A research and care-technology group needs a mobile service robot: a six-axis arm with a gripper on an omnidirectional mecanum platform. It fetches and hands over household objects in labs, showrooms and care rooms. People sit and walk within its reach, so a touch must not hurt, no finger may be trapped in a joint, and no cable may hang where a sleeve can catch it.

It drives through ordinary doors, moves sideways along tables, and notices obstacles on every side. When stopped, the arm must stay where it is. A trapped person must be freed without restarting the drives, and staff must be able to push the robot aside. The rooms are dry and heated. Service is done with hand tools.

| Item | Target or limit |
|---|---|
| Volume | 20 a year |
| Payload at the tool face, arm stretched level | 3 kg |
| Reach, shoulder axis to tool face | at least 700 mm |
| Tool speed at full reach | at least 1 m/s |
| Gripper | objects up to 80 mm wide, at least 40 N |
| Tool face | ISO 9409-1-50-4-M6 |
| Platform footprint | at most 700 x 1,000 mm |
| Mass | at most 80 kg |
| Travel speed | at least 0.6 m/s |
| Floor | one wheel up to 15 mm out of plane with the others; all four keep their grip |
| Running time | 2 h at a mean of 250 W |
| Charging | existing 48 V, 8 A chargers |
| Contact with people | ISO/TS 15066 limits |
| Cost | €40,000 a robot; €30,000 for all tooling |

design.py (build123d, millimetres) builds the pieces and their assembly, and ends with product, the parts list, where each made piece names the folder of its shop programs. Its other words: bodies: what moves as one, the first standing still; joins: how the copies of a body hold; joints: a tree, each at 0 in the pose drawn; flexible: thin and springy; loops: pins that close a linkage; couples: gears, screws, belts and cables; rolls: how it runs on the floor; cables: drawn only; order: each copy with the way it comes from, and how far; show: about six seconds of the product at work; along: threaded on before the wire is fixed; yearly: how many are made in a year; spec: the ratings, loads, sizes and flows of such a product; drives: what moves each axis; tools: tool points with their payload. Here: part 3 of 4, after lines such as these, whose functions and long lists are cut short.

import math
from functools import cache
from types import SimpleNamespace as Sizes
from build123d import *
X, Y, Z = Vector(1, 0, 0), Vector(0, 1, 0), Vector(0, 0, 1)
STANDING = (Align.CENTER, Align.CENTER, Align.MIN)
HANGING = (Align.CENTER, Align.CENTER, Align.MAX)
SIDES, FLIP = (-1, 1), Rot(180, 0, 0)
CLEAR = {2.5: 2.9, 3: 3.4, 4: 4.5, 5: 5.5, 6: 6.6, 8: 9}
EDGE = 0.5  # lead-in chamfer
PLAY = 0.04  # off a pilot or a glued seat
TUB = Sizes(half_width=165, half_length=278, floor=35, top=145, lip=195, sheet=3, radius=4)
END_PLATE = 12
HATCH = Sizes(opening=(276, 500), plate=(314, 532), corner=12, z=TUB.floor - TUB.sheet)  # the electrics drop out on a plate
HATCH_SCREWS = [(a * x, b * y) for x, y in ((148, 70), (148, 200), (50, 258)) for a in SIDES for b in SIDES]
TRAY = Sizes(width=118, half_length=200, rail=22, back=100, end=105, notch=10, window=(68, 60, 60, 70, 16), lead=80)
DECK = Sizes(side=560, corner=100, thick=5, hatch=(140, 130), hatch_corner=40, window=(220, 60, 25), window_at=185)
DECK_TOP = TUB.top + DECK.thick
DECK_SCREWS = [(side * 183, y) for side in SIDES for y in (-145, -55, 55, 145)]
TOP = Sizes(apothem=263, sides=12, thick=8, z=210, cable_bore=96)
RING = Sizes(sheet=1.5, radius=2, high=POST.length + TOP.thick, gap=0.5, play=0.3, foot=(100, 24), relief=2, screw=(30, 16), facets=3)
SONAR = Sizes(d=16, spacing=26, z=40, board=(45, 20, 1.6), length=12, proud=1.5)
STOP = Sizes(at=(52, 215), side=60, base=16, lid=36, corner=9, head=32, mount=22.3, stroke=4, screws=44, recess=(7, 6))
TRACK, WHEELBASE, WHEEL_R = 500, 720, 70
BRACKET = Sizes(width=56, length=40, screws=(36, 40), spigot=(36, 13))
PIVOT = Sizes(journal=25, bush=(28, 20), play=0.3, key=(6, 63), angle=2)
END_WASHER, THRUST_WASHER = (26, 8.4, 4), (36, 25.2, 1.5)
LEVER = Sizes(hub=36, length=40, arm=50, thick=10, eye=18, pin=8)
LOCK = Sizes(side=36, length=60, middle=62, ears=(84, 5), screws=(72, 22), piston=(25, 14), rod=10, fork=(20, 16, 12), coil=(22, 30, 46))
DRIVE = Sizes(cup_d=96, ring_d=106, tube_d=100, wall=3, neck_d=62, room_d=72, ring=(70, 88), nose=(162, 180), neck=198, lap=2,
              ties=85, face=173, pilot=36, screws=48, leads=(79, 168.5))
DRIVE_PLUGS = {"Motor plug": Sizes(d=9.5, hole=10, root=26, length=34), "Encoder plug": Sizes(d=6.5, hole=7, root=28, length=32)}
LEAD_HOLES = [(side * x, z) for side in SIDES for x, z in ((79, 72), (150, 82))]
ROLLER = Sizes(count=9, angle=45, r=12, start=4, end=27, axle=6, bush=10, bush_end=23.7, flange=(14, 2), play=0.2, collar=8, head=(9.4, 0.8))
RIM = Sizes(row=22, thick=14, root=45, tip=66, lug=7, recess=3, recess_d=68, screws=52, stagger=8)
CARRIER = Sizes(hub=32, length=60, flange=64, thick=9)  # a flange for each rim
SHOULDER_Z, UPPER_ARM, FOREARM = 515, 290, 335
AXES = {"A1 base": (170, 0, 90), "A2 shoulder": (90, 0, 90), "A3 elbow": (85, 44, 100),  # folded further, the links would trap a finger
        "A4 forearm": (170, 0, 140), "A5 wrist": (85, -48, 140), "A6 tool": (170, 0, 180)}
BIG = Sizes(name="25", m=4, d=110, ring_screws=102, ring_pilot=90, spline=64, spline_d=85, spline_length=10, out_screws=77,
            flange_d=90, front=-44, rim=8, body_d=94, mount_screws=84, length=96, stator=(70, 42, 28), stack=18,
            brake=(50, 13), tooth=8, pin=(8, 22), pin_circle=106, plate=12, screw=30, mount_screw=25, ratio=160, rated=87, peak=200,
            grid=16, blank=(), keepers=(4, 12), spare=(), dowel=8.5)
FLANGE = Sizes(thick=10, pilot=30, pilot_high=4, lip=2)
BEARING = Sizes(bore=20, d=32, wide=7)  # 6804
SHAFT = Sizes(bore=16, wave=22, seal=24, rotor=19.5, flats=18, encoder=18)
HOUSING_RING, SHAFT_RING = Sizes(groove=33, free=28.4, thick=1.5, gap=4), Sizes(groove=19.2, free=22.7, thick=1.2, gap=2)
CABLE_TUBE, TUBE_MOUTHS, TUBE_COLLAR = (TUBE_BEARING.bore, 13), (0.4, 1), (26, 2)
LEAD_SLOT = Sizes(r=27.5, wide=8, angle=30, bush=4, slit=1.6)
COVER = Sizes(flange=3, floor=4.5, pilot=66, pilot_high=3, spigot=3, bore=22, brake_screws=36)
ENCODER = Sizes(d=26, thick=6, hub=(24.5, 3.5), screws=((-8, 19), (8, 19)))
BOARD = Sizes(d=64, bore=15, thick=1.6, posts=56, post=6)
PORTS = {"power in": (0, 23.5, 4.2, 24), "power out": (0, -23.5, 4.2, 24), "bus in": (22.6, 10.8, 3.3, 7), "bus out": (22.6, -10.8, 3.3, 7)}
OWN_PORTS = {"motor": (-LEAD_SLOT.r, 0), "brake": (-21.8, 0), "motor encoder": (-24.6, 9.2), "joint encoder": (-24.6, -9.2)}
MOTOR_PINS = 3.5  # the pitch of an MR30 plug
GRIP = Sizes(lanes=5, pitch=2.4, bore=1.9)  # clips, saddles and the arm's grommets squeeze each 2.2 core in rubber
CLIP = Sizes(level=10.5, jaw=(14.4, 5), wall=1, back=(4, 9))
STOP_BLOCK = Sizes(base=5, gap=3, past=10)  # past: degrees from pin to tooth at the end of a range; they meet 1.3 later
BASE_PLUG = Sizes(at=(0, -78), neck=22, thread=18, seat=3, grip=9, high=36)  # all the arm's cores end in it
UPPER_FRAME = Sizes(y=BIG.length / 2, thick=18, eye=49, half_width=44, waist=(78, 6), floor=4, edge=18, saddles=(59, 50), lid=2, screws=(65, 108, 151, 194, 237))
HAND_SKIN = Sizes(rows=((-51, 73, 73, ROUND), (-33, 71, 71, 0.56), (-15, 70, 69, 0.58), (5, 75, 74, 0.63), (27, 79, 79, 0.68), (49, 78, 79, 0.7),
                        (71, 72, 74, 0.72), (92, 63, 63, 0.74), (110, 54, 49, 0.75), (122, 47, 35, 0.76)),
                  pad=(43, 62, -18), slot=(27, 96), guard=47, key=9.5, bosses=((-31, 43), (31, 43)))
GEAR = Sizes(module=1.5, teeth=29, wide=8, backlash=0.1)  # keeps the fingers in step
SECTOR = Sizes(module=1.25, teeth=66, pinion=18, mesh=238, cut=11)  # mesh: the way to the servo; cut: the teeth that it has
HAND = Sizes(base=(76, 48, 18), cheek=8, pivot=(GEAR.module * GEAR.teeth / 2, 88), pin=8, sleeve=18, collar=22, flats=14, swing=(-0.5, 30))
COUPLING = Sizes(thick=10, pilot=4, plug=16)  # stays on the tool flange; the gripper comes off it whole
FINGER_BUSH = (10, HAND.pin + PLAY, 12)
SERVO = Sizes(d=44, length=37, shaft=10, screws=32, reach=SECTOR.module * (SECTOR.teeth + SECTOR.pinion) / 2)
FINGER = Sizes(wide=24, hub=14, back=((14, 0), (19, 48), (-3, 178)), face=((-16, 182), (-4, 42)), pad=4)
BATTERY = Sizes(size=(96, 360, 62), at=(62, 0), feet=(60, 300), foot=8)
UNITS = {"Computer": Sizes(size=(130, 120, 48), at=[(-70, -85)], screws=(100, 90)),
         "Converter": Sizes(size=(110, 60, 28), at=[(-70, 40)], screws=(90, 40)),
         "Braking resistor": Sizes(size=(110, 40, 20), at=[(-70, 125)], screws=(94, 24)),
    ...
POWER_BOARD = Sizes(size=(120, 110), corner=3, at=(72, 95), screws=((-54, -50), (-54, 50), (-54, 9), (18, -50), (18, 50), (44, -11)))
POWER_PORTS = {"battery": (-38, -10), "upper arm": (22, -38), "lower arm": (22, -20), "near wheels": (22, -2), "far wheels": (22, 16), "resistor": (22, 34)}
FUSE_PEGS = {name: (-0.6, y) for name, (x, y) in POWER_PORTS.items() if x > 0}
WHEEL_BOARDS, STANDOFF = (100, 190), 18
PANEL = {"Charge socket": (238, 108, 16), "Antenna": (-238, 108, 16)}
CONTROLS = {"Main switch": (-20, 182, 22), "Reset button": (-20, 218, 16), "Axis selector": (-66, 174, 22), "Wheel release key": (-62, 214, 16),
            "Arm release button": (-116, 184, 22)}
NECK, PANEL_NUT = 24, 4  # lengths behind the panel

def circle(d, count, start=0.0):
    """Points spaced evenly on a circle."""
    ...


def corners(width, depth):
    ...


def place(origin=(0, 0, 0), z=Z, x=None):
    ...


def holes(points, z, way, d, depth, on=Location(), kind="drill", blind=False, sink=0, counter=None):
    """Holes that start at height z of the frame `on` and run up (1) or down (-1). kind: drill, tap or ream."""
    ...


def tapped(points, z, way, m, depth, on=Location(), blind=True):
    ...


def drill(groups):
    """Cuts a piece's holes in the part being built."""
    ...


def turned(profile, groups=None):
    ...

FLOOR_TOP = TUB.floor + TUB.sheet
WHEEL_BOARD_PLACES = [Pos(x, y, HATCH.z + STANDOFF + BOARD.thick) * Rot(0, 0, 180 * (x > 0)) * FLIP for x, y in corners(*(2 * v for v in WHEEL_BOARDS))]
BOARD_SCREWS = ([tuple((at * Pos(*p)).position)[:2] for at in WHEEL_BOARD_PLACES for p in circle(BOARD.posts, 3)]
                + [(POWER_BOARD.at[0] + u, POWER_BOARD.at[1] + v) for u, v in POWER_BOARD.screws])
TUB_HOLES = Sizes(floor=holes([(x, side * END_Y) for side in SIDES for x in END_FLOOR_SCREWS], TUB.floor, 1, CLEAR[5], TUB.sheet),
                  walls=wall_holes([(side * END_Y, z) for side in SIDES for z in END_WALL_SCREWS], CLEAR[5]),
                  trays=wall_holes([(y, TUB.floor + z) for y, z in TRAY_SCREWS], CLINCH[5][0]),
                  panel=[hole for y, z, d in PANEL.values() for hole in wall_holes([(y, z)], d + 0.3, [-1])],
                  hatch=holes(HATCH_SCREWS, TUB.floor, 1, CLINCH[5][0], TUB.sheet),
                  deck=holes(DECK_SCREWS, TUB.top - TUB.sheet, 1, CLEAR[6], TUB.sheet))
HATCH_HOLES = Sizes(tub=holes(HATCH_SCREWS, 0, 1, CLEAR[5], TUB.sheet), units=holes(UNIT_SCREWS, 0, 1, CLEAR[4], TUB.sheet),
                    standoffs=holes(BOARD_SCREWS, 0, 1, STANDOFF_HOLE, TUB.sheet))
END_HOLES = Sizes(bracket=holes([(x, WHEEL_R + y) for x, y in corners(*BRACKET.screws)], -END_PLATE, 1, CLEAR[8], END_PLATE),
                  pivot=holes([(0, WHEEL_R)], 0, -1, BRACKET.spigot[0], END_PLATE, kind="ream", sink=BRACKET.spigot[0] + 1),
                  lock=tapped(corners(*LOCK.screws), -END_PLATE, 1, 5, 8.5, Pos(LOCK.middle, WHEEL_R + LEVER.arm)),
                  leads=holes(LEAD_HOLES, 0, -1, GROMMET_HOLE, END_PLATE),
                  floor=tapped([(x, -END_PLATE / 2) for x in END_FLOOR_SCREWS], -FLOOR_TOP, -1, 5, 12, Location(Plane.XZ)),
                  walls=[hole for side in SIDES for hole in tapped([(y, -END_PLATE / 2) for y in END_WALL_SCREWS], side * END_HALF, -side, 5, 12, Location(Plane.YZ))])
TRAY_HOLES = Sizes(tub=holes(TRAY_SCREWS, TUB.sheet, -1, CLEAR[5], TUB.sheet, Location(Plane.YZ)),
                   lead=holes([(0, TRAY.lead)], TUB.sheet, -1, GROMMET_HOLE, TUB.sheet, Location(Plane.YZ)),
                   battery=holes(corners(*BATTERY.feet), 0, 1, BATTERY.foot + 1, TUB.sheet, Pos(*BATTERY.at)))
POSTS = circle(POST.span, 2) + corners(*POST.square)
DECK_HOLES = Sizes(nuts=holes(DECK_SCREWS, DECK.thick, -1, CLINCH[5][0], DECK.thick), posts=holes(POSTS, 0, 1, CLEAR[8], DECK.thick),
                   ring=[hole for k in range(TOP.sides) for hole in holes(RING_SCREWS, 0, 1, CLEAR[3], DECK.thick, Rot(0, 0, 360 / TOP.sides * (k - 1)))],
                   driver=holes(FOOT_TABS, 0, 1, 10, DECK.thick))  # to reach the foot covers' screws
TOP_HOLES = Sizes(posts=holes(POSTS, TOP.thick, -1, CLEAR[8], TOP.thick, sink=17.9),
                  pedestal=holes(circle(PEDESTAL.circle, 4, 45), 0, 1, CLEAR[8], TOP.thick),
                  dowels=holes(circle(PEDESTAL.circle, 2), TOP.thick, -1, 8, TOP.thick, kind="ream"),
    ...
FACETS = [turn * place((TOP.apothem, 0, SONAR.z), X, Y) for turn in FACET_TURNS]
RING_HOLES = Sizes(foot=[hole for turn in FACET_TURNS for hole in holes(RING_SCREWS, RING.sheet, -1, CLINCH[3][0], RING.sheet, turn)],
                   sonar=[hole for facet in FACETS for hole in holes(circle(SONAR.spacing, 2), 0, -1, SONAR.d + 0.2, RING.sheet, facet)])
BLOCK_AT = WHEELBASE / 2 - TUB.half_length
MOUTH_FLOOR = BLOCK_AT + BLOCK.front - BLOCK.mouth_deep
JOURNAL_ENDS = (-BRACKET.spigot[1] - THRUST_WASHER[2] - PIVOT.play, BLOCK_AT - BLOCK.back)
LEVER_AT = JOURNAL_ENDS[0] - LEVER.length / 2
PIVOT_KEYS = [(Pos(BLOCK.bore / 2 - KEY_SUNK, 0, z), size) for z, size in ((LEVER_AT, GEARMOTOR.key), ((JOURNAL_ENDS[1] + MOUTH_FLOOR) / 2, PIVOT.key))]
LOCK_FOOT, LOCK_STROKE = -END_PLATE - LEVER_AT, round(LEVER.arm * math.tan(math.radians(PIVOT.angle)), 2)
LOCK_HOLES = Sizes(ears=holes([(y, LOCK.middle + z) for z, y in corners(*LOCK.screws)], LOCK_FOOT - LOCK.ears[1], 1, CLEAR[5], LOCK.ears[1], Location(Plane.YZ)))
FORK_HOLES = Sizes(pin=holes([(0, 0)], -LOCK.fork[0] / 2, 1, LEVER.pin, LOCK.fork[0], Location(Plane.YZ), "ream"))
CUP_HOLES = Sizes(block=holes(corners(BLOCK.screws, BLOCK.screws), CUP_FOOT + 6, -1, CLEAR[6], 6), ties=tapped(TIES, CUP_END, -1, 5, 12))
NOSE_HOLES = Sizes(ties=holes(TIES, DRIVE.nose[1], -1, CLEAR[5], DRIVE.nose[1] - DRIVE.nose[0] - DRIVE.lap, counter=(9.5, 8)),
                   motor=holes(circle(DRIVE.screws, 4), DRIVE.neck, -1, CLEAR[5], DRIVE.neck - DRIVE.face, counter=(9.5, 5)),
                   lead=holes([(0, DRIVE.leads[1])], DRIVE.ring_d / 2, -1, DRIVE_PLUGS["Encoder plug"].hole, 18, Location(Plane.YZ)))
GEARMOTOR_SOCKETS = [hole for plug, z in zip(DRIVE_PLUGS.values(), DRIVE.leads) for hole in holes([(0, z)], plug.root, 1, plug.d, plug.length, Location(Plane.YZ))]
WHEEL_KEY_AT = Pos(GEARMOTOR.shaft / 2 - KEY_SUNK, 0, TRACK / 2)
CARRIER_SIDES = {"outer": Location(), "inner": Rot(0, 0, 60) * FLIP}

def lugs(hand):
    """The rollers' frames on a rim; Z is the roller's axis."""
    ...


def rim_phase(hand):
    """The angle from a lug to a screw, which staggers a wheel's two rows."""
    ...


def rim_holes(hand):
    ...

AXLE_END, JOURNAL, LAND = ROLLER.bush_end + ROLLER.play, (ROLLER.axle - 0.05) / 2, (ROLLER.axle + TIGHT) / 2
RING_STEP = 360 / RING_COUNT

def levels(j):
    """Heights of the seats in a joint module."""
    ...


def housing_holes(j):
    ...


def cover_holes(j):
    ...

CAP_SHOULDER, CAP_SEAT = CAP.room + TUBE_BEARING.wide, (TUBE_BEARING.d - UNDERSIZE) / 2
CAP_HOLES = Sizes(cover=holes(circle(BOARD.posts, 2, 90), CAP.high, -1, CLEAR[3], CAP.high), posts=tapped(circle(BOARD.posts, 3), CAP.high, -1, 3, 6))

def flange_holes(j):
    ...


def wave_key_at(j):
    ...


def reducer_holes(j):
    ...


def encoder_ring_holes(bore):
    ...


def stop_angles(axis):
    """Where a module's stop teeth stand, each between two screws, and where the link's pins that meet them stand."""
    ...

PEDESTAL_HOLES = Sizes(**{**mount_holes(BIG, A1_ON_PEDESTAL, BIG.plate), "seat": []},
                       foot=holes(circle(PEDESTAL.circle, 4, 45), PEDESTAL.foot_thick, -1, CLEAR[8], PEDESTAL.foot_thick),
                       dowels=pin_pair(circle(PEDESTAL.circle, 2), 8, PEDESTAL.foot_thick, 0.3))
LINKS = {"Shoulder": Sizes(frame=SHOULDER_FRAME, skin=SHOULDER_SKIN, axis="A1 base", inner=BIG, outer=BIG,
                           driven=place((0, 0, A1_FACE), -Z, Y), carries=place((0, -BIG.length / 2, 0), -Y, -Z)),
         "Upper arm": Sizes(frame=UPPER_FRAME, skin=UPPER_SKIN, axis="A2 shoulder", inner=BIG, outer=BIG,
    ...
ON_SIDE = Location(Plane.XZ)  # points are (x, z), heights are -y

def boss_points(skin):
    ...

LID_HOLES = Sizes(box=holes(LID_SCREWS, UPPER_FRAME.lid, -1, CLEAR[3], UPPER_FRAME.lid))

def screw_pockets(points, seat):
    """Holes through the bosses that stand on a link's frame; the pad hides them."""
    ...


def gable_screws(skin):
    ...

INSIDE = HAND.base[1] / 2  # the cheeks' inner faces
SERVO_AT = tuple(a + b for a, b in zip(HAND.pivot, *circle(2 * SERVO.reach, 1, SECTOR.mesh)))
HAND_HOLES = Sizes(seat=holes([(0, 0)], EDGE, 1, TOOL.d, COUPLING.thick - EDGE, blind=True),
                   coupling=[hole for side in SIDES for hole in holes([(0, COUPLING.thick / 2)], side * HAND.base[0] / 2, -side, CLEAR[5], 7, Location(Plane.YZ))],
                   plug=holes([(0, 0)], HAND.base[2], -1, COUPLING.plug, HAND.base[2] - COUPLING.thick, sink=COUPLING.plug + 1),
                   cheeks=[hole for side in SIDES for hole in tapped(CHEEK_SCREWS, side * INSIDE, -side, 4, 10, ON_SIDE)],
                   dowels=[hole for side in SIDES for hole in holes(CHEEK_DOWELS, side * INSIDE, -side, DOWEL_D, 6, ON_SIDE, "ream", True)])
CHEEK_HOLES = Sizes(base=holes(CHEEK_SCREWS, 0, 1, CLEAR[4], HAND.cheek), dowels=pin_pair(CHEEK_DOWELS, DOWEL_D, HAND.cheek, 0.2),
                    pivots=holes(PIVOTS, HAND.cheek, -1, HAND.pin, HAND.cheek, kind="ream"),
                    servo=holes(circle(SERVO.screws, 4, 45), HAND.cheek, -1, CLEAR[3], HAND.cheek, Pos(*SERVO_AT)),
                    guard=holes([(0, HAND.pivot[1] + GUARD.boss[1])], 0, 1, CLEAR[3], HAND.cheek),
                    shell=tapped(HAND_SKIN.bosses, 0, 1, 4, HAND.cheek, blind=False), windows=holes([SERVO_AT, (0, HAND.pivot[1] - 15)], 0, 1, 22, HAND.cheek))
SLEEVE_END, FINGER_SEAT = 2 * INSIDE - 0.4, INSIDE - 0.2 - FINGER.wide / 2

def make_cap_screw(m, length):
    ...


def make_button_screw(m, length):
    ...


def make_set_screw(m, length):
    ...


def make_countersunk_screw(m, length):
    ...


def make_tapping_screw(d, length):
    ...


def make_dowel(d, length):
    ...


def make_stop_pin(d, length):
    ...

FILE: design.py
def make_base_plug():
    b, floor = BASE_PLUG, BASE_PLUG.seat + BASE_PLUG.grip + 2
    return turned([(0, floor), (b.thread / 2, floor), (b.thread / 2, b.seat), (b.neck / 2 + 1, b.seat, EDGE), (b.neck / 2 + 1, b.high - 8, 1),
                   (b.thread / 2, b.high - 8), (b.thread / 2, b.high, 1), (0, b.high)])


def make_ultrasonic_sensor():
    with BuildPart() as sonar:
        with Locations((0, 0, SONAR.proud - SONAR.length)):
            Box(*SONAR.board, align=HANGING)
            with Locations(*circle(SONAR.spacing, 2)):
                Cylinder(SONAR.d / 2, SONAR.length, align=STANDING)
                Cylinder(SONAR.d / 2 + 1.5, SONAR.length - SONAR.proud - RING.sheet, align=STANDING)
        with Locations(*[(*p, SONAR.proud) for p in circle(SONAR.spacing, 2)]):
            Hole(SONAR.d / 2 - 1.5, 2)
    return sonar.part


STOP_HOLES = Sizes(feet=tapped(corners(STOP.screws, STOP.screws)[::3], 0, 1, 4, 10))


def make_stop_box_base():
    with BuildPart() as base:
        with BuildSketch():
            RectangleRounded(STOP.side, STOP.side, STOP.corner)
            Circle(6, mode=Mode.SUBTRACT)
        extrude(amount=STOP.base)
        with Locations((0, 0, STOP.base)):
            Hole(STOP.side / 2 - 6, STOP.base - 3)
        drill(STOP_HOLES)
    return base.part


def make_stop_box_lid():
    with BuildPart() as lid:
        with BuildSketch():
            RectangleRounded(STOP.side, STOP.side, STOP.corner)
        extrude(amount=STOP.lid)
        fillet(lid.edges().group_by(Axis.Z)[-1], 6)
        Cylinder(STOP.side / 2 - 4, STOP.lid - 3, align=STANDING, mode=Mode.SUBTRACT)
        Hole(STOP.mount / 2)
        (d, deep), screws_at = STOP.recess, corners(STOP.screws, STOP.screws)
        with Locations(*screws_at):  # a well in each corner, with the head of a lid screw in it
            Cylinder(d / 2 + 1.5, STOP.lid - 2, align=STANDING)
        with Locations(*[(*p, STOP.lid - deep) for p in screws_at]):
            Cylinder(d / 2, deep, align=STANDING, mode=Mode.SUBTRACT)
            Cylinder(d / 2 - 0.7, deep / 2, align=STANDING)
    return lid.part


def make_stop_switch():
    return turned([(0, -30), (15, -30), (15, -3), (11, -3), (11, 0), (14, 0), (14, 10, 1), (8.05, 10), (8.05, -STOP.stroke - 4), (0, -STOP.stroke - 4)])


def make_emergency_stop_button():
    under, r = 10 + STOP.stroke, STOP.head / 2
    with BuildPart() as button:
        add(turned([(0, -4), (8, -4), (8, under), (r - 4, under), (r, under + 6), (r, under + 18), (0, under + 18)]))
        fillet(button.edges().group_by(Axis.Z)[-1], 6)
    return button.part


def make_power_board():
    with BuildPart() as board:
        with BuildSketch():
            RectangleRounded(*POWER_BOARD.size, POWER_BOARD.corner)
            with Locations(*POWER_BOARD.screws):
                Circle(1.6, mode=Mode.SUBTRACT)
            with Locations(*FUSE_PEGS.values()):
                Circle(1.2, mode=Mode.SUBTRACT)
        extrude(amount=BOARD.thick)
    return board.part


# ---------------------------------------------------------------- Where the copies go, what holds them, and in which order

PLACES, HARDWARE, BODIES = {}, {}, {"chassis": []}
JOINS, JOINTS, COUPLES, DRIVES, CABLES, WHEELS, LOOPS = [], [], [], [], [], [], []
STANDARDS = {"Cap screw": ("ISO4762 M", make_cap_screw), "Button screw": ("ISO7380 M", make_button_screw), "Countersunk screw": ("ISO10642 M", make_countersunk_screw),
             "Tapping screw": ("TAPPING ", make_tapping_screw), "Dowel": ("ISO2338 ", make_dowel), "Set screw": ("ISO4026 M", make_set_screw),
             "Stop pin": ("hardened dowel pin, 60 HRC, ISO 8734 ", make_stop_pin)}
# Over the insulation: fine-stranded FEP cores of 6, 1.5 and 0.75 mm2. In the arm the bus is ten thin cores, twisted and as thick as a power core
MAIN_CORE, CORE, PHASE_CORE = 4, 2.2, 1.6
SUPPLY_LEAD, BUS_LEAD, THIN_LEAD, WHEEL_LEAD, BRAKE_LEAD = 4, 3.5, 2, 5, 1.5
POLES, LANE = 5, GRIP.pitch  # between a power plug's two cores, and between cores that lie side by side


def point(frame, *p):
    return (frame * Pos(*p)).position


def way(frame, v=Z):
    return point(frame, *v) - frame.position


def put(piece, body, *places):
    """Copies of a piece on a body; gives their names."""
    first = len(PLACES.setdefault(piece, []))
    names = [f"{piece}-{first + k + 1}" for k in range(len(places))]
    PLACES[piece] += places
    BODIES.setdefault(body, []).extend(names)
    return names


def hardware(kind, d, length):
    standard, maker = STANDARDS[kind]
    name = f"{kind} M{d}x{length}, thread lock" if standard.endswith("M") else f"{kind} {d}x{length}"
    more = {"material": "steel", "finish": "steel"} if kind == "Stop pin" else {}
    HARDWARE[name] = Sizes(words={"bought": f"{standard}{d}x{length}", **more}, make=lambda: maker(d, length))
    return name


def step(copies, source=None, travel=30):
    return {"put": copies, "from": tuple(source), "travel": travel} if source else {"put": copies}


def group(name, steps, source, travel):
    return [{"group": name, "steps": steps}, step([f"@{name}"], source, travel)]


def join(copies, other, how):
    JOINS.extend([copy, other[0], how] for copy in copies)
    return copies


def screws(kind, d, length, body, frame, seats, lift=0, clear=2):
    """Screws in the given holes of a piece; gives a step for each way that they come from."""
    batches = {}
    for hole in seats:
        head = hole.at + hole.along * ((hole.counter[1] if hole.counter else 0) - lift)
        source = tuple(round(v, 6) for v in way(frame, -hole.along))
        batches.setdefault(source, []).extend(put(hardware(kind, d, length), body, frame * place(head, -hole.along)))
    return [step(names, source, length + clear) for source, names in batches.items()]


def pins(kind, length, inside, body, frame, seats, host):
    """Pins driven so far into the given holes."""
    names = put(hardware(kind, round(seats[0].d), length), body, *[frame * place(hole.at + hole.along * inside, -hole.along) for hole in seats])
    return step(join(names, host, "press"), way(frame, -seats[0].along), inside + 2)


def hinge(name, on, moves, frame, **more):
    JOINTS.append({"name": name, "type": "hinge", "on": on, "moves": moves, "at": tuple(frame.position), "axis": tuple(way(frame)), **more})


def cable(d, route, finish="black rubber"):
    """A cable along corners (body, point), each bent to a little over three diameters."""
    spots = [p for _, p in route]
    legs = [b - a for a, b in zip(spots, spots[1:])]
    through = [(route[0][0], spots[0], legs[0])]
    for k, (before, after) in enumerate(zip(legs, legs[1:]), 1):
        cut = min(3.2 * d * math.tan(math.radians(before.get_angle(after)) / 2), before.length / (2 if k > 1 else 1), after.length / (2 if k < len(legs) - 1 else 1))
        through += [(route[k][0], spots[k] - before.normalized() * cut, before), (route[k][0], spots[k] + after.normalized() * cut, after)]
    through.append((route[-1][0], spots[-1], legs[-1]))
    kept = [a for a, b in zip(through, through[1:]) if (a[1] - b[1]).length > 0.5] + through[-1:]
    CABLES.append({"d": d, "finish": finish, "through": [[body, tuple(p), tuple(v.normalized())] for body, p, v in kept]})


def along(body, frame, *points):
    return [(body, point(frame, *p)) for p in points]


def plug(body, board, port, *onward, shift=0, out=8):
    """The corners by which a core leaves a drive board's plug, and those that follow; None keeps a coordinate."""
    x, y, z, length = PORTS[port]
    points = [(x, y + shift, z), (x + length + math.copysign(out, length), y + shift, z)]
    for corner in onward:
        points.append([last if new is None else new for last, new in zip(points[-1], corner)])
    return along(body, board, *points)


def own_plug(body, board, port, out, *onward, shift=0):
    """The same for a plug that stands on the board's underside."""
    x, y = OWN_PORTS[port]
    return along(body, board, (x, y + shift, -1), (x, y + shift, -out), *onward)


def fit_rim(name, hand, body, at):
    """A rim with its axles and rollers; gives its steps and its half rollers."""
    star = put("Right rim" if hand > 0 else "Left rim", body, at)
    steps, treads = [step(star)], []
    for lug in lugs(hand):
        steps.append(step(join(put("Roller axle", body, at * lug), star, "press"), way(at * lug), 30))
    for k, lug in enumerate(lugs(hand), 1):
        roller = f"{name} roller {k}"
        hinge(roller, body, roller, at * lug)
        for end in (at * lug, at * lug * FLIP):
            bush = put("Roller bush", roller, end)
            tread = join(put("Half roller", roller, end), bush, "overmould")
            steps += [*group(f"{tread[0]} on its bush", [step(bush), step(tread, way(end))], way(end), 26),
                      step(put("Roller screw, thread lock", body, end * Pos(0, 0, AXLE_END)), way(end), 10)]
            treads += tread
    return steps, treads


def fit_wheel(name, hand, at):
    """Carrier and rims; `at` is the wheel's middle."""
    steps, treads = [step(put("Wheel carrier", name, at))], []
    for row, side in CARRIER_SIDES.items():
        seat = at * side * Pos(0, 0, RIM.row) * Rot(0, 0, -rim_phase(hand))
        rim_steps, rollers = fit_rim(f"{name} {row}", hand, name, seat)
        steps += [*group(f"{name} {row} rim", rim_steps, way(seat), 60), *screws("Cap screw", 5, 20, name, seat, rim_holes(hand).screws)]
        treads += rollers
    WHEELS.append([name, *treads])
    return steps


def wire_drive(body, at, side, end, board):
    """A wheel's motor lead, the brake's lead that shares its plug, and its encoder lead; each has a plug at both ends."""
    here, beside = "chassis", (WHEEL_LEAD + BRAKE_LEAD) / 2
    motor, encoder = (along(body, at, (fitting.root + fitting.length, 0, z), (fitting.root + fitting.length + 5, 0, z))
                      + [(here, Vector(side * x, end * y, high)) for y in (TUB.half_length + 7, inside)]
                      for fitting, z, (x, high), inside in zip(DRIVE_PLUGS.values(), DRIVE.leads, LEAD_HOLES[-2:], (WHEEL_BOARDS[1], TUB.half_length - END_PLATE - 20)))
    motor.append((here, motor[-1][1] + Z * 36))  # over the plug that stands on the board
    brake = [(on, p - Z * beside) for on, p in motor]
    for d, lead, name in ((WHEEL_LEAD, motor, "motor"), (BUS_LEAD, encoder, "motor encoder" if side == end else "joint encoder"), (BRAKE_LEAD, brake, "brake")):
        cable(d, lead + own_plug(here, board, name, lead[-1][1].Z - board.position.Z)[::-1], "light grey plastic")


def end_screw(body, face):
    """The washer and screw that clamp a hub on the end of its shaft."""
    return [step(put("End washer", body, face), way(face)), step(put(hardware("Button screw", 8, 20), body, face * Pos(0, 0, END_WASHER[2])), way(face), 40)]


def fit_drive(name, body, side, end, board):
    """A wheel's housing, gearmotor and wheel, on one side of an axle block."""
    at, out = place((0, end * WHEELBASE / 2, WHEEL_R), side * X, -end * Y), side * X
    hand = -side * end  # like hands on the diagonals
    lowest = math.degrees(math.atan(0.5 * (ROLLER.start + ROLLER.end) * math.sin(math.radians(ROLLER.angle)) / WHEEL_R))
    turning = place(at.position, out, -Z) * Rot(0, 0, rim_phase(hand) + lowest)
    motor, shaft = put("Wheel gearmotor", body, at), put("Wheel gearmotor shaft", name, turning)
    hinge(name, body, name, place(point(at, 0, 0, TRACK / 2), X))
    DRIVES.append({"joint": name, "by": motor + shaft, "rated": 10, "peak": 28, "speed": 600, "brake": True})
    collar, front = put("Drive ring", body, at), put("Drive nose", body, at)
    nose = [step(front), step(motor + shaft, -out, 125), *screws("Cap screw", 5, 30, body, at, NOSE_HOLES.motor)]
    cap = turning * Pos(0, 0, (TRACK + CARRIER.length) / 2)
    wire_drive(body, at, side, end, board)
    plugs = [join(put(kind, body, at * place(socket.at, X)), motor, "press")[0] for kind, socket in zip(DRIVE_PLUGS, GEARMOTOR_SOCKETS)]
    return [step(put("Drive cup", body, at), out), *screws("Cap screw", 6, 16, body, at, CUP_HOLES.block), step(collar, out),
            step(put("Drive tube", body, at), out), *group(f"{name} gearmotor", nose, out, 130), *screws("Cap screw", 5, 110, body, at, NOSE_HOLES.ties), step(plugs, way(at, X), 30),
            step(put("Wheel key", name, turning * WHEEL_KEY_AT), way(turning, X), 10), *group(name, fit_wheel(name, hand, turning * Pos(0, 0, TRACK / 2)), out, 90),
            *end_screw(name, cap)]


def fit_drives(name, body, end, boards):
    return [one for side in SIDES for one in fit_drive(f"{name} {('left', 'right')[side > 0]} mecanum wheel", body, side, end, boards[side, end])]


def fit_axle_lock(body, at):
    """Lever and cylinder are pinned together on the bench, and go onto the pivot pin and the end plate from inside."""
    hub, inward = at * Pos(0, 0, LEVER_AT), -way(at)
    eye = hub * place((0, LEVER.arm, 0), X, Z)
    cylinder, rod = put("Lock cylinder", "chassis", eye), put("Lock rod", "lock rod", eye)
    JOINTS.append({"name": "lock rod", "type": "slide", "on": "chassis", "moves": "lock rod", "at": tuple(point(eye, 0, 0, LOCK.middle)), "axis": tuple(way(eye)),
                   "range": [-LOCK_STROKE, LOCK_STROKE]})
    LOOPS.append({"between": [body, "lock rod"], "type": "slot", "at": tuple(eye.position), "axis": tuple(inward), "along": tuple(way(at, Y))})
    lock = [step(cylinder + rod), step(put("Lock lever", body, hub), -way(eye)), pins("Dowel", LOCK.fork[0], LOCK.fork[0], "lock rod", eye, FORK_HOLES.pin, rod)]
    return [{"put": put("Wheel key", body, at * PIVOT_KEYS[0][0]), "path": [[20, 0, 0], [0, 0, TUB.top]]}, *group("axle lock", lock, inward, 50),
            *screws("Cap screw", 5, 12, "chassis", eye, LOCK_HOLES.ears, clear=50), *end_screw(body, hub * FLIP * Pos(0, 0, LEVER.length / 2))]


def fit_rocking_axle(wall, boards):
    """The near axle rocks freely while the robot drives, and is locked while the arm works."""
    body, out, at = "near axle", -Y, wall * Pos(0, WHEEL_R, 0)
    bracket = put("Pivot bracket", "chassis", at)
    bushes = join(put("Pivot bush", "chassis", at * Pos(0, 0, -BRACKET.spigot[1]), at * Pos(0, 0, BRACKET.length - PIVOT.bush[1])), bracket, "press")
    hinge("rock", "chassis", body, at * Pos(0, 0, sum(JOURNAL_ENDS) / 2), range=[-PIVOT.angle, PIVOT.angle], holds_by="load")  # an uneven floor moves it
    pin = [step(put("Pivot pin", body, at)), step(put("Pivot key", body, at * PIVOT_KEYS[1][0]), way(at, X), 10)]
    axle = [step(put("Axle block", body, at * Pos(0, 0, BLOCK_AT))), *group("pivot pin", pin, -out, 80), *end_screw(body, at * Pos(0, 0, MOUTH_FLOOR)),
            *fit_drives("near", body, -1, boards), step(put("Thrust washer", body, at * Pos(0, 0, BRACKET.length)), -out, 100)]
    return [*group("pivot bracket", [step(bracket), step(bushes[:1], -out), step(bushes[1:], out)], out, 30),
            *screws("Cap screw", 8, 30, "chassis", wall, END_HOLES.bracket), *group(body, axle, out, 110),
            step(put("Thrust washer", body, at * Pos(0, 0, JOURNAL_ENDS[0] + PIVOT.play)), -out, 50), *fit_axle_lock(body, at)]


def fit_fixed_axle(wall, boards):
    """The far axle is bolted to its end plate through a spacer."""
    here, at = "chassis", wall * Pos(0, WHEEL_R, 0)
    axle = [step(put("Axle block", here, at * Pos(0, 0, BLOCK_AT))), *fit_drives("far", here, 1, boards)]
    return [step(put("Axle spacer", here, at), Y), *group("far axle", axle, Y, 90), *screws("Cap screw", 8, 65, here, wall, END_HOLES.bracket)]


HARNESS_Z = 120


def outlet(power, port, shift=0):
    """The corners by which a core rises from one of the power board's plugs."""
    x, y = POWER_PORTS[port]
    return along("chassis", power, (x + shift, y, BOARD.thick + 1), (x + shift, y, HARNESS_Z - power.position.Z))

def wire_platform(boards, power, sonars, stop):
    """The platform's harness, which ends at the base socket."""
    here, high, under = "chassis", HARNESS_Z, DECK_TOP + 18

    def top(name, u=0, v=0, k=0):
        unit = UNITS[name]
        return along(here, Pos(*unit.at[k]), (u, v, TUB.floor + unit.size[2]), (u, v, high))

    def inlet(pole):
        return along(here, power * Pos(*POWER_PORTS["battery"]) * Pos(0, 5.5 * pole), (0, 0, 7), (-55, 0, 7), (-55, 0, high - power.position.Z))

    def socket(board, port, shift=0):
        return plug(here, board, port, (None, None, board.position.Z - high), shift=shift, out=18)

    def behind(name):
        y, z, _ = PANEL[name]
        return along(here, Pos(-TUB.half_width, y, z), (NECK, 0, 0), (NECK + 21, 0, 0))

    def control(name, u=0, v=0):
        x, y, _ = CONTROLS[name]
        return along(here, Pos(u, v), (x, y, TOP.z - NECK), (x, y, under + 6), (0.7 * x, DECK.window_at, DECK_TOP), (0.7 * x, DECK.window_at, high))

    def base(u, v):
        return along(here, Pos(*BASE_PLUG.at) * Pos(u, v), (0, 0, TOP.z - NECK), (0, 0, under + v), (0, 34, under + v), (0, 34, high))

    def battery(side, pole):
        x, z = TUB.half_width + BATTERY.at[0] - 30, TUB.floor + TRAY.lead
        return along(here, Pos(0, pole * 2.5), (side * x, 0, FLOOR_TOP + BATTERY.size[2]), (side * x, 0, z), (side * (TUB.half_width - 28), 0, z))

    def sensor(at, side):
        return along(here, at, (side * 6, 0, SONAR.proud - SONAR.length - SONAR.board[2]), (side * 6, 0, -21))

    chain = [boards[key] for key in ((1, 1), (-1, 1), (-1, -1), (1, -1))]
    valve = Pos(LOCK.coil[2], -TUB.half_length - LEVER_AT, WHEEL_R + LEVER.arm - (LOCK.side + LOCK.coil[1]) / 2)
    runs = [(MAIN_CORE, top("Terminal block", 10, -10), top("Contactor", -10, -6)), (MAIN_CORE, top("Contactor", 10, -6), top("Contactor", -10, -6, 1)),
            (MAIN_CORE, top("Contactor", 10, -6, 1), inlet(1)), (MAIN_CORE, top("Terminal block", -10, -10), inlet(-1)),
            (6, behind("Charge socket"), top("Charge guard", -22, 8)), (THIN_LEAD, top("Charge guard", 0, -12), top("Safety relay", -5, 28)),
            (SUPPLY_LEAD, top("Terminal block", -25, -10), top("Converter", 40, 5)), (SUPPLY_LEAD, top("Converter", -30, -15), top("Computer", -32, 40)),
            (SUPPLY_LEAD, top("Converter", 30, -15), top("Safety relay", -35, 20)), (3, behind("Antenna"), top("Computer", -33, -45)),
            (BUS_LEAD, top("Computer", 32, 40), base(-7, 0)), (BUS_LEAD, top("Computer", 19, 40), socket(chain[0], "bus in")),
            *[(BUS_LEAD, socket(a, "bus out"), socket(b, "bus in")) for a, b in zip(chain, chain[1:])],
            (BUS_LEAD, top("Computer", 45, -30), top("Safety relay", -35, -20)), (THIN_LEAD, control("Reset button"), top("Safety relay", -15, -25)),
            *[(BUS_LEAD, top("Safety relay", 30 * k - 10, 15), top("Contactor", 0, -18, k)) for k in range(2)],
            (BUS_LEAD, top("Safety relay", 5, 15), top("Precharge unit", -20, 8)), (THIN_LEAD, top("Braking resistor", 27), top("Safety relay", -22, 25)),
            # The safe rail
            (BUS_LEAD, top("Terminal block", 25, -8), top("Safety relay", 35, 28)), (THIN_LEAD, top("Safety relay", -42, 8), base(0, 0)),
            (THIN_LEAD, top("Safety relay", -42, 30), socket(chain[0], "bus in", 2)),
            # Release of an axis, and of the wheels
            (THIN_LEAD, top("Safety relay", -42, -4), control("Arm release button", -4)), (THIN_LEAD, control("Arm release button", 4), control("Axis selector", -6)),
            (BUS_LEAD, control("Axis selector", 0, -5), base(7, 0)), (THIN_LEAD, control("Axis selector", 6), top("Safety relay", -28, 8)),
            (BUS_LEAD, control("Wheel release key", 3, 4), top("Safety relay", -28, -4)), (THIN_LEAD, control("Wheel release key", -4, 4), top("Wheel brake relay", -8, 10)),
            (BUS_LEAD, top("Terminal block", 25, 8), top("Wheel brake relay", 8, 10)),
            *[(BRAKE_LEAD, top("Wheel brake relay", 22 * side, 8 * end), own_plug(here, board, "brake", high - board.position.Z, shift=1)) for (side, end), board in boards.items()],
            (BUS_LEAD, along(here, valve, (0, LOCK.coil[0] / 2, 0), (0, 30, 0), (0, 30, high - valve.position.Z)), top("Safety relay", -25, -30)),
            *[(THIN_LEAD, sensor(a, 1), sensor(b, -1)) for a, b in zip(sonars, sonars[1:])],
            (THIN_LEAD, sensor(sonars[0], -1) + along(here, Location(), *[(-25, -DECK.window_at, z) for z in (under, high)]), top("Computer", 45, -45)),
            (BUS_LEAD, along(here, stop, (0, 0, -30)) + along(here, Pos(STOP.at[0], 0), (0, STOP.at[1], under + 6), (0, DECK.window_at, DECK_TOP), (0, DECK.window_at, high)),
             top("Safety relay", 35, -20))]
    for pole in SIDES:
        shift = pole * POLES / 2
        runs += [*[(MAIN_CORE, battery(side, pole), control("Main switch", 5 * side, 5 * pole)) for side in SIDES],
                 (MAIN_CORE, control("Main switch", 0, 5 * pole), top("Terminal block", 10 * pole, 10)),
                 (MAIN_CORE, top("Terminal block", 10 * pole), top("Charge guard", 18 + 6 * pole, -8)),
                 (CORE, top("Contactor", 10 * pole, 12, 1), top("Precharge unit", 10 * pole)),
                 (CORE, outlet(power, "resistor", shift), top("Braking resistor", 46, 8 * pole)),
                 (CORE, outlet(power, "lower arm", shift), base(shift, -5)), (CORE, outlet(power, "upper arm", shift), base(shift, 5))]
        for end, port in zip(SIDES, ("near wheels", "far wheels")):
            runs += [(CORE, outlet(power, port, shift), socket(boards[1, end], "power in", shift)),
                     (CORE, socket(boards[1, end], "power out", shift), socket(boards[-1, end], "power in", shift))]
    for d, start, end in runs:
        cable(d, start + end[::-1])


def fit_module(axis, j, fixed, moving, at):
    """A joint module, built on the bench; gives its steps, its output frame and its board's frame."""
    (reach, angle, speed), z, front, rotor = AXES[axis], levels(j), way(at), f"{axis} rotor"
    out, board = at * Rot(0, 0, angle), at * Pos(0, 0, levels(j).board) * FLIP

    def sized(piece, body, frame=at):
        return put(f"{piece} {j.name}", body, frame)

    def bearing(kind, inner, outer, low):  # a bought ring, bush or seal that is pressed in has its nominal outside size
        return put(f"{kind} bearing inner ring", inner, at * Pos(0, 0, low)) + put(f"{kind} bearing outer ring", outer, at * Pos(0, 0, low))

    def encoder_ring(kind, body, seat, bore):
        hole, = encoder_ring_holes(bore).set_screw
        return [step(put(f"{kind} encoder ring", body, seat), -front), *screws("Set screw", 2.5, 3, body, seat, [hole], (bore - PLAY / 2 - ENCODER.hub[0]) / 2 + 3)]

    housing, cover, shaft, flange = sized("Joint housing", fixed), sized("Rear cover", fixed), sized("Motor shaft", rotor), sized("Output flange", moving, out)
    stator, magnets = join(sized("Motor stator", fixed), housing, "glue"), join(sized("Motor rotor", rotor), shaft, "glue")
    wave, spline = join(sized("Wave generator", rotor), shaft, "press"), sized("Circular spline", moving, out)
    reducer = wave + spline + sized("Flexspline", fixed) + sized("Crossed roller bearing outer ring", fixed) + sized("Crossed roller bearing inner ring", moving, out)
    cap_at = at * Pos(0, 0, z.outside) * FLIP
    cap, tube_bearing = put("Encoder cap", fixed, cap_at), bearing("Tube", moving, fixed, z.outside - CAP_SHOULDER)
    rear_bearing, front_bearing = bearing("Shaft", rotor, fixed, z.bearing), bearing("Shaft", rotor, moving, -FLANGE.thick)
    for rings, seat in ((rear_bearing[:1] + front_bearing[:1], shaft), (rear_bearing[1:], housing), (tube_bearing[1:], cap)):
        join(rings, seat, "press")
    seats = reducer_holes(j).ring
    teeth = stop_angles(axis).teeth
    shared = [seats[round(tooth / RING_STEP) + k] for tooth in teeth for k in (-1, 0)]
    tube = join(sized("Cable tube", moving, out), flange, "glue")
    output = [step(flange), step(tube, front, j.length + 20), pins("Dowel", 12, 7, moving, out, flange_holes(j).dowel, flange)]
    encoders = [at * Pos(0, 0, z.outside - k * ENCODER.thick) for k in range(2)]
    shaft_ring = join(put("Shaft snap ring", rotor, at * Pos(0, 0, z.bearing - SHAFT_RING.thick)), shaft, "snap")
    housing_ring = join(put("Housing snap ring", fixed, at * Pos(0, 0, z.bearing + BEARING.wide)), housing, "snap")
    brake = [step(cover), step(sized("Brake", fixed) + sized("Brake disc", rotor), front), *screws("Button screw", 3, 8, fixed, at, cover_holes(j).brake)]
    steps = [step(housing), step(stator, -front, 55),
             *group(f"{axis} shaft", [step(shaft), step(rear_bearing, -front, 70), step(shaft_ring, -front, 70)], front, 75), step(housing_ring, front, 45),
             step(join(put("Shaft seal", fixed, at * Pos(0, 0, z.boss - 4)), housing, "press"), front, 40), step(magnets, -front, 55),
             step(put("Wave generator key", rotor, at * wave_key_at(j)), way(at, X), 10), step(reducer, front, 45),
             step(put(f"Stop block {j.name}", fixed, *[at * Pos(0, 0, z.race) * Rot(0, 0, tooth) for tooth in teeth]), front),
             *screws("Cap screw", j.m, j.screw, fixed, at, [hole for hole in seats if hole not in shared]),
             *screws("Cap screw", j.m, j.screw + STOP_BLOCK.base, fixed, at, shared, STOP_BLOCK.base),
             step(front_bearing, front), step(put("Wave spring", moving, at * Pos(0, 0, BEARING.wide - FLANGE.thick)), front),
             *group(f"{axis} output", output, front, j.length + 30), *screws("Cap screw", j.m, 12, moving, out, flange_holes(j).keepers),
             pins("Dowel", 12, 5, fixed, at, housing_holes(j).dowel, housing),
             *group(f"{axis} brake", brake, -front, 30), *screws("Countersunk screw", 2.5, 8, fixed, at, cover_holes(j).keepers),
             step(join(put("Lead bush", fixed, encoders[0]), cover, "press"), -front),
             *encoder_ring("Motor", rotor, encoders[0], SHAFT.encoder), *encoder_ring("Joint", moving, encoders[1], CABLE_TUBE[0]),
             *[step(put("Encoder head", fixed, seat), -front) for seat in encoders],
             *screws("Button screw", 2.5, 16, fixed, encoders[1], holes(ENCODER.screws, -ENCODER.thick, 1, CLEAR[2.5], ENCODER.thick)),
             *group(f"{axis} cap", [step(cap), step(tube_bearing, front)], -front, 30), *screws("Button screw", 3, 20, fixed, cap_at, CAP_HOLES.cover),
             step(put("Board post", fixed, *[cap_at * Pos(hole.at) for hole in CAP_HOLES.posts]), -front),
             step(put("Drive board", fixed, board), -front), *board_screws(fixed, board, circle(BOARD.posts, 3)[1:]),
             step(put("Cable clip", fixed, board * Pos(BOARD.posts / 2, 0, BOARD.thick)), -front), *board_screws(fixed, board * Pos(0, 0, CLIP.wall), circle(BOARD.posts, 1))]
    hinge(axis, fixed, moving, at, range=[-reach - angle, reach - angle])
    hinge(rotor, fixed, rotor, at)
    COUPLES.append({"follows": rotor, "drive": axis, "ratio": j.ratio + 1, "between": wave + spline, "unit": True})
    DRIVES.append({"joint": axis, "by": stator + magnets, "rated": j.rated, "peak": j.peak, "speed": speed, "brake": True})
    return steps, out, board


def board_screws(body, board, points):
    return screws("Button screw", 3, 6, body, board, holes(points, BOARD.thick, -1, 3.2, BOARD.thick))


def cable_way(name, x):
    """A link's cable corners from the joint that turns it toward the board of the joint that it carries."""
    f = LINKS[name].frame
    outside = f.y + f.thick + 10
    if name == "Upper arm":
        start, thin = f.waist
        half = [(x, f.y + f.thick + 4, start + 4), (x, f.y + thin + 5, start + 30)]
        return [(x, outside, 0), *half, *[(x, y, UPPER_ARM - z) for _, y, z in half[::-1]]]
    if name in ("Elbow", "Wrist"):
        return [(x, outside, 0), (x, outside, f.window), (x, 15, f.window)]
    return [(x, 0, f.window), (x, outside, f.window)]


def into_joint(body, board, port, shift, lane):
    """From a board's plug back through its clip, and into the cable tube."""
    return plug(body, board, port, (None, lane, CLIP.level), (0, None, None), (None, None, -10), shift=shift)


def onto_board(name, body, board, port, shift):
    """A core's last corners: round the rim of a pitch joint's board, or down onto a roll joint's."""
    if name in ("Elbow", "Wrist"):
        return plug(body, board, port, (None, None, 19), (15, None, None), shift=shift)[::-1]
    beside = BOARD.d / 2 + 8 + shift + 3 * (port == "bus in")
    return plug(body, board, port, (None, beside - 12 * (port == "bus in"), None), (12, beside, None), (-16, None, None), (-38, beside - 34, CLIP.level), shift=shift)[::-1]


def fit_cable_grips(link, body, at, frame):
    """What holds a link's cables, so that their twist doesn't reach the plugs."""
    f = link.frame
    face = at * Pos(0, f.y + f.thick, 0)
    if f is UPPER_FRAME:
        return step(join(put("Cable saddle", body, *[face * place((0, f.waist[1] - f.thick, UPPER_ARM / 2 + side * 20), Y, X) for side in SIDES]), frame, "glue"), way(at, Y))
    return step(join(put(f"Grip grommet {f.thick}", body, face * place((0, 0, f.window), Y, X)), frame, "snap"), way(at, Y))


def fit_lid(body, at, frame):
    seat = at * Pos(0, UPPER_FRAME.edge, 0) * ON_SIDE
    return [step(join(put("Upper arm lid", body, seat), frame, "glue"), way(seat)), *screws("Button screw", 3, 8, body, seat, LID_HOLES.box)]


def wire_joint(j, fixed, board):
    """The leads of motor, brake and encoders plug in under the board, and all stay within its outline."""
    z, (d, bore, length) = levels(j), j.stator
    cover, inside, winding = z.board - z.outside, z.board - z.rear - COVER.spigot, z.board - z.stator + length
    for k in (-1, 0, 1):
        y = k * MOTOR_PINS
        x = -math.sqrt(LEAD_SLOT.r**2 - y**2)
        cable(PHASE_CORE, along(fixed, board, (x, y, -1), (x, y, inside - 1), (-(d + bore) / 4 - 1, y, winding)), "red plastic")
    slit, coil = (circle(across, 1, 180 + LEAD_SLOT.angle / 2)[0] for across in (2 * LEAD_SLOT.r, j.brake[0]))
    cable(BRAKE_LEAD, own_plug(fixed, board, "brake", 7, (-23, slit[1], -14), (*slit, cover + 2), (*slit, inside - 1), (*coil, inside - 6)), "blue plastic")
    motor, joint, head = cover + ENCODER.thick / 2, cover + 1.5 * ENCODER.thick, (-11, -17)
    cable(1.2, own_plug(fixed, board, "motor encoder", 10, (-17, 7, motor), (-17, -11, motor), (*head, motor)), "grey plastic")
    cable(1.2, own_plug(fixed, board, "joint encoder", -joint, (*head, joint)), "grey plastic")


def wire_base(board):
    """From the base plug through the pedestal's window to A1's board; gives the corners of the two cores that pass on to the elbow."""
    here, x, top = "chassis", -BASE_PLUG.at[1], board.position.Z - TOP.z - BASE_PLUG.high
    for port, shift, lane in (("power in", POLES / 2, LANE), ("power in", -POLES / 2, 0), ("bus in", 0, -LANE)):
        cable(CORE, plug(here, board, port, (x + 3, lane, None), (None, None, top), shift=shift, out=18))
    return [along(here, board * Pos(0, k * LANE), (x - 3, 0, top), (x - 3, 0, CLIP.level), (0, 0, CLIP.level), (0, 0, -10)) for k in range(2)]


def fit_shells(name, body, at):
    """A link's shells, screwed on, and the pads that hide their screws."""
    skin, shared = LINKS[name].skin, "Wrist" if name == "Forearm" else name
    steps, pads = [], []
    for seat in [at, at * Pos(0, 0, UPPER_ARM) * Rot(0, 180, 0)] if name == "Upper arm" else [at]:
        shell = put(f"{name} lobe shell", body, seat)
        steps += [step(shell, way(at, Y), 100), *screws("Button screw", 4, 12, body, seat, screw_pockets(boss_points(skin), skin.seat))]
        pads.append(step(join(put(f"{shared} lobe pad", body, seat), shell, "glue"), way(at, Y), 100))
    gable = put(f"{shared} gable shell", body, at)
    return [*steps, step(gable, way(at, -Y), 100), *screws("Tapping screw", 2.9, 16, body, at, gable_screws(skin)), *pads,
            step(join(put(f"{shared} gable pad", body, at), gable, "glue"), way(at, -Y), 100)]


def fit_gripper(body, at):
    """The gripper, built on the bench from its near cheek outward."""
    side_way, halves = way(at, Y), (at * Rot(0, 0, 180), at)
    seats = [at * Pos(0, y, 0) * ON_SIDE for y in (-INSIDE, INSIDE + HAND.cheek)]
    outsides = [half * Pos(0, INSIDE + HAND.cheek, 0) * ON_SIDE for half in halves]
    base, cheeks = put("Gripper base", body, at), put("Gripper cheek", body, *seats)
    guards = put("Gear guard", body, *[half * place((0, 0, HAND.pivot[1]), Y, -X) for half in halves])
    servo_at, ratio = at * place((SERVO_AT[0], -INSIDE, SERVO_AT[1]), Y, X), SECTOR.teeth / SECTOR.pinion
    pinion_at = servo_at * Rot(0, 0, 180 / SECTOR.pinion - SECTOR.mesh * (1 + ratio))
    servo, shaft = put("Gripper servo", body, servo_at), put("Gripper servo shaft", "gripper pinion", pinion_at)
    pinion = join(put("Gripper pinion", "gripper pinion", pinion_at * Pos(0, 0, 2 * INSIDE - 1 - GEAR.wide)), shaft, "glue")
    steps = [step(cheeks[:1]), pins("Dowel", 60, 62, body, seats[0], CHEEK_HOLES.pivots, cheeks),
             step(servo + shaft, side_way), *screws("Cap screw", 3, 12, body, seats[0], CHEEK_HOLES.servo)]
    gears, fingers = [], []
    for side, name in ((1, "upper finger"), (-1, "lower finger")):
        pivot = at * place((side * HAND.pivot[0], 0, HAND.pivot[1]), -side * Y, side * X)
        hub = at * place((side * HAND.pivot[0], 0.2 - INSIDE, HAND.pivot[1]), Y, X)
        gear, finger = put("Finger gear", name, hub), put("Finger", name, pivot)
        bushes = join(put("Finger bush", name, hub, hub * Pos(0, 0, SLEEVE_END - FINGER_BUSH[2])), gear, "press")
        tip, root = (Vector(p) for p in FINGER.face)
        pad = pivot * place((tip + root) / 2, Z.cross(tip - root), tip - root)
        steps += group(f"{name} gear", [step(gear), step(bushes[:1], -side_way), step(bushes[1:], side_way)], side_way, 65)
        fingers += group(name, [step(join(finger, gear, "glue")), step(join(put("Finger pad", name, pad), finger, "glue"), way(pad))], side_way, 50)
        hinge(name, body, name, pivot * FLIP, range=list(HAND.swing))
        gears += gear
    sector = join(put("Finger sector", "upper finger", at * Pos(HAND.pivot[0], INSIDE - 0.2, HAND.pivot[1]) * ON_SIDE), gears, "glue")
    hinge("gripper", body, "gripper pinion", servo_at * FLIP, range=[end * ratio for end in HAND.swing])
    COUPLES.extend([{"follows": "upper finger", "drive": "gripper", "ratio": 1 / ratio, "between": sector + pinion},
                    {"follows": "lower finger", "drive": "upper finger", "ratio": 1, "between": gears[::-1]}])
    DRIVES.append({"joint": "gripper", "by": servo + shaft, "rated": 5, "peak": 10, "speed": 220, "brake": True})
    bridge = [step(base), *[pins("Dowel", 12, 6, body, at, HAND_HOLES.dowels[k:k + 2], base) for k in (0, 2)],
              step(join(put("Tool plug", body, at * Pos(0, 0, COUPLING.thick)), base, "glue"), way(at))]
    steps += [step(guards[:1], side_way, 65), *fingers, step(guards[1:], side_way, 40), step(sector, side_way), step(pinion, side_way),
              *group("gripper base", bridge, side_way, 65), step(cheeks[1:], side_way)]
    for half, outside in zip(halves, outsides):
        shell = put("Gripper shell", body, half)
        steps += [*screws("Cap screw", 4, 16, body, outside, CHEEK_HOLES.base), *screws("Tapping screw", 2.9, 16, body, outside, CHEEK_HOLES.guard),
                  step(shell, way(half, Y), 90), *screws("Button screw", 4, 12, body, half, screw_pockets(HAND_SKIN.bosses, INSIDE + HAND.cheek)),
                  step(join(put("Gripper pad", body, half), shell, "glue"), way(half, Y), 90)]
    for k in (-1, 0, 1):
        low, beside = HAND.base[2] + 1.5, SERVO_AT[0] + SERVO.d / 2
        cable(PHASE_CORE, along(body, at * Pos(0, k * LANE), (COUPLING.plug / 2, 0, low), (beside + 10, 0, low), (beside + 10, 0, SERVO_AT[1]), (beside, 0, SERVO_AT[1])))
    return steps


def fit_panel_part(name, d, at, wall):
    return [step(put(name, "chassis", at), way(at)), step(put(f"Panel nut M{d}", "chassis", at * Pos(0, 0, -wall - PANEL_NUT)), -way(at))]


def fit_chassis():
    """Tub, axles and electrics; gives the steps, the wheel boards' frames and the power board's frame."""
    here, origin = "chassis", Location()
    tub = put("Chassis tub", here, origin)
    steps = [step(tub), step(join(put("Clinch nut M5", here, *[Pos(*p, FLOOR_TOP) for p in HATCH_SCREWS]), tub, "press"), Z, 110)]
    walls = {end: place((0, end * TUB.half_length, 0), end * Y, -end * X) for end in SIDES}
    for end, wall in walls.items():
        plate = put("End plate", here, wall)
        steps += [step(plate, end * Y), step(join(put(f"Grommet {END_PLATE}", here, *[wall * Pos(*p) for p in LEAD_HOLES]), plate, "snap"), end * Y)]
    steps += screws("Button screw", 5, 12, here, origin, TUB_HOLES.floor + TUB_HOLES.walls)
    for side in SIDES:
        nuts = put("Clinch nut M5", here, *[place(hole.at + hole.along * TUB.sheet, hole.along) for hole in TUB_HOLES.trays if hole.at.X * side > 0])
        steps.append(step(join(nuts, tub, "press"), -side * X, 10))
    for name, (y, z, d) in PANEL.items():
        steps += fit_panel_part(name, d, place((-TUB.half_width, y, z), -X), TUB.sheet)
    boards, power = dict(zip([(a, b) for a in SIDES for b in SIDES], WHEEL_BOARD_PLACES)), Pos(*POWER_BOARD.at, HATCH.z + STANDOFF)
    steps += fit_rocking_axle(walls[-1], boards) + fit_fixed_axle(walls[1], boards)
    return steps + fit_electrics(boards, power), boards, power


def fit_electrics(boards, power):
    """Switchgear and boards on their plate, which is screwed on from below."""
    here, at = "chassis", Pos(0, 0, HATCH.z)
    plate = put("Electrics plate", here, at)
    steps = [step(plate), step(join(put("Standoff", here, *[at * Pos(*p) for p in BOARD_SCREWS]), plate, "press"), -Z),
             *[step(put(name, here, *[Pos(*p, TUB.floor) for p in unit.at]), Z, 60) for name, unit in UNITS.items()],
             *screws("Button screw", 4, 12, here, at, HATCH_HOLES.units),
             step(put("Drive board", here, *boards.values()) + put("Power board", here, power), Z, 60), *board_screws(here, power, POWER_BOARD.screws)]
    for board in boards.values():
        steps += board_screws(here, board * Pos(0, 0, BOARD.thick) * FLIP, circle(BOARD.posts, 3))
    return [*group("electrics", steps, -Z, 70), *screws("Button screw", 5, 10, here, at, HATCH_HOLES.tub)]


def fit_batteries():
    """The side trays, which shut the service openings; each pack is slid in over its rail, set down and strapped."""
    here, steps = "chassis", []
    for side in SIDES:
        at = place((side * TUB.half_width, 0, TUB.floor), Z, side * X)
        tray, pack = put("Battery tray", here, at), put("Battery", here, at * Pos(*BATTERY.at, TUB.sheet))
        steps += [step(tray, side * X, 130), *screws("Button screw", 5, 10, here, at, TRAY_HOLES.tub),
                  step(join(put(f"Grommet {TUB.sheet}", here, at * place(TRAY_HOLES.lead[0].at, X)), tray, "snap"), side * X),
                  {"put": pack, "path": [[0, 0, TRAY.rail + TUB.sheet], [side * 130, 0, 0]]},
                  {"put": join(join(put("Battery strap", here, at * Pos(*BATTERY.at)), tray, "tie"), pack, "tie"), "in_place": "threaded"}]
    return steps


def fit_deck(top_steps):
    """Deck and sensor ring, with the top plate on its posts; gives the steps and the sensors' frames."""
    here, at, sonars, feet = "chassis", Pos(0, 0, TUB.top), [], len(RING_HOLES.foot)
    deck = put("Deck", here, at)
    steps = [step(deck), step(join(put("Clinch nut M5", here, *[Pos(*p, DECK_TOP) for p in DECK_SCREWS]), deck, "press"), Z, 10),
             *group("top plate", top_steps, Z, 60), *screws("Cap screw", 8, 20, here, at, DECK_HOLES.posts)]
    for k in range(TOP.sides // RING.facets):
        seat = Pos(0, 0, DECK_TOP) * Rot(0, 0, 90 * k)
        segment = put("Sensor ring segment", here, seat)
        parts = [step(segment), step(join(put("Clinch nut M3", here, *[seat * Pos(hole.at) for hole in RING_HOLES.foot]), segment, "press"), Z, 60),
                 *[step(join(put("Ultrasonic sensor", here, seat * facet), segment, "glue"), -way(seat * facet), 10) for facet in FACETS]]
        steps += [*group(f"sensor ring {k + 1}", parts, way(seat, X), 100), *screws("Button screw", 3, 10, here, at, DECK_HOLES.ring[feet * k:][:feet])]
        sonars += [seat * facet for facet in FACETS]
    return [*group("deck", steps, Z, 30), *screws("Button screw", 5, 12, here, Location(), TUB_HOLES.deck)], sonars


def fit_top(first_joint):
    """Top plate with pedestal, foot covers, controls and stop button; gives the steps, those that wait until the arm is wired, and the stop switch's frame."""
    here, at, top = "chassis", Pos(0, 0, TOP.z - TOP.thick), Pos(0, 0, TOP.z)
    plate, box, stop = put("Top plate", here, at), top * Pos(*STOP.at), top * Pos(*STOP.at, STOP.base + STOP.lid)
    pedestal = [step(put("Pedestal", here, top)), *group("A1 base module", first_joint, Z, 45), *screws("Cap screw", BIG.m, BIG.mount_screw, here, top, PEDESTAL_HOLES.mount)]
    front, switch, button = put("Front foot cover", here, top), put("Stop switch", here, stop), put("Emergency stop button", "stop button", stop)
    JOINTS.append({"name": "stop button", "type": "slide", "on": here, "moves": "stop button", "at": tuple(stop.position), "axis": [0, 0, -1],
                   "range": [0, STOP.stroke], "holds_by": switch + button})
    controls = [one for name, (x, y, d) in CONTROLS.items() for one in fit_panel_part(name, d, top * Pos(x, y), TOP.thick)]
    steps = [step(plate), step(put("Deck post", here, *[Pos(*p, DECK_TOP) for p in POSTS]), -Z), *screws("Countersunk screw", 8, 20, here, at, TOP_HOLES.posts),
             pins("Dowel", 16, TOP.thick, here, at, TOP_HOLES.dowels, plate), *fit_panel_part("Base socket", BASE_PLUG.neck, top * Pos(*BASE_PLUG.at), TOP.thick),
             *group("pedestal", pedestal, Z, 30),
             *screws("Cap screw", 8, 30, here, top, PEDESTAL_HOLES.foot), step(put("Lock nut", here, *[at * Pos(hole.at) * FLIP for hole in TOP_HOLES.pedestal]), -Z),
             step(front, -Y, 100), step(put("Rear foot cover", here, top * Rot(0, 0, 180)), Y, 100), *screws("Tapping screw", 2.9, 16, here, at, TOP_HOLES.foot),
             *controls, step(put("Stop box base", here, box) + put("Stop box lid", here, box * Pos(0, 0, STOP.base)) + switch + button, Z),
             *screws("Cap screw", 4, 16, here, at, TOP_HOLES.stop), step(join(put("Stop lead bush", here, at * Pos(*STOP.at)), plate, "glue"), -Z)]
    last = [{"put": put("Base plug", here, top * Pos(*BASE_PLUG.at)), "path": [[0, 0, 2 * BASE_PLUG.grip], [0, -60, 0]]},
            step(join(put("Foot panel", here, top), front, "glue"), -Y)]
    return steps, last, stop
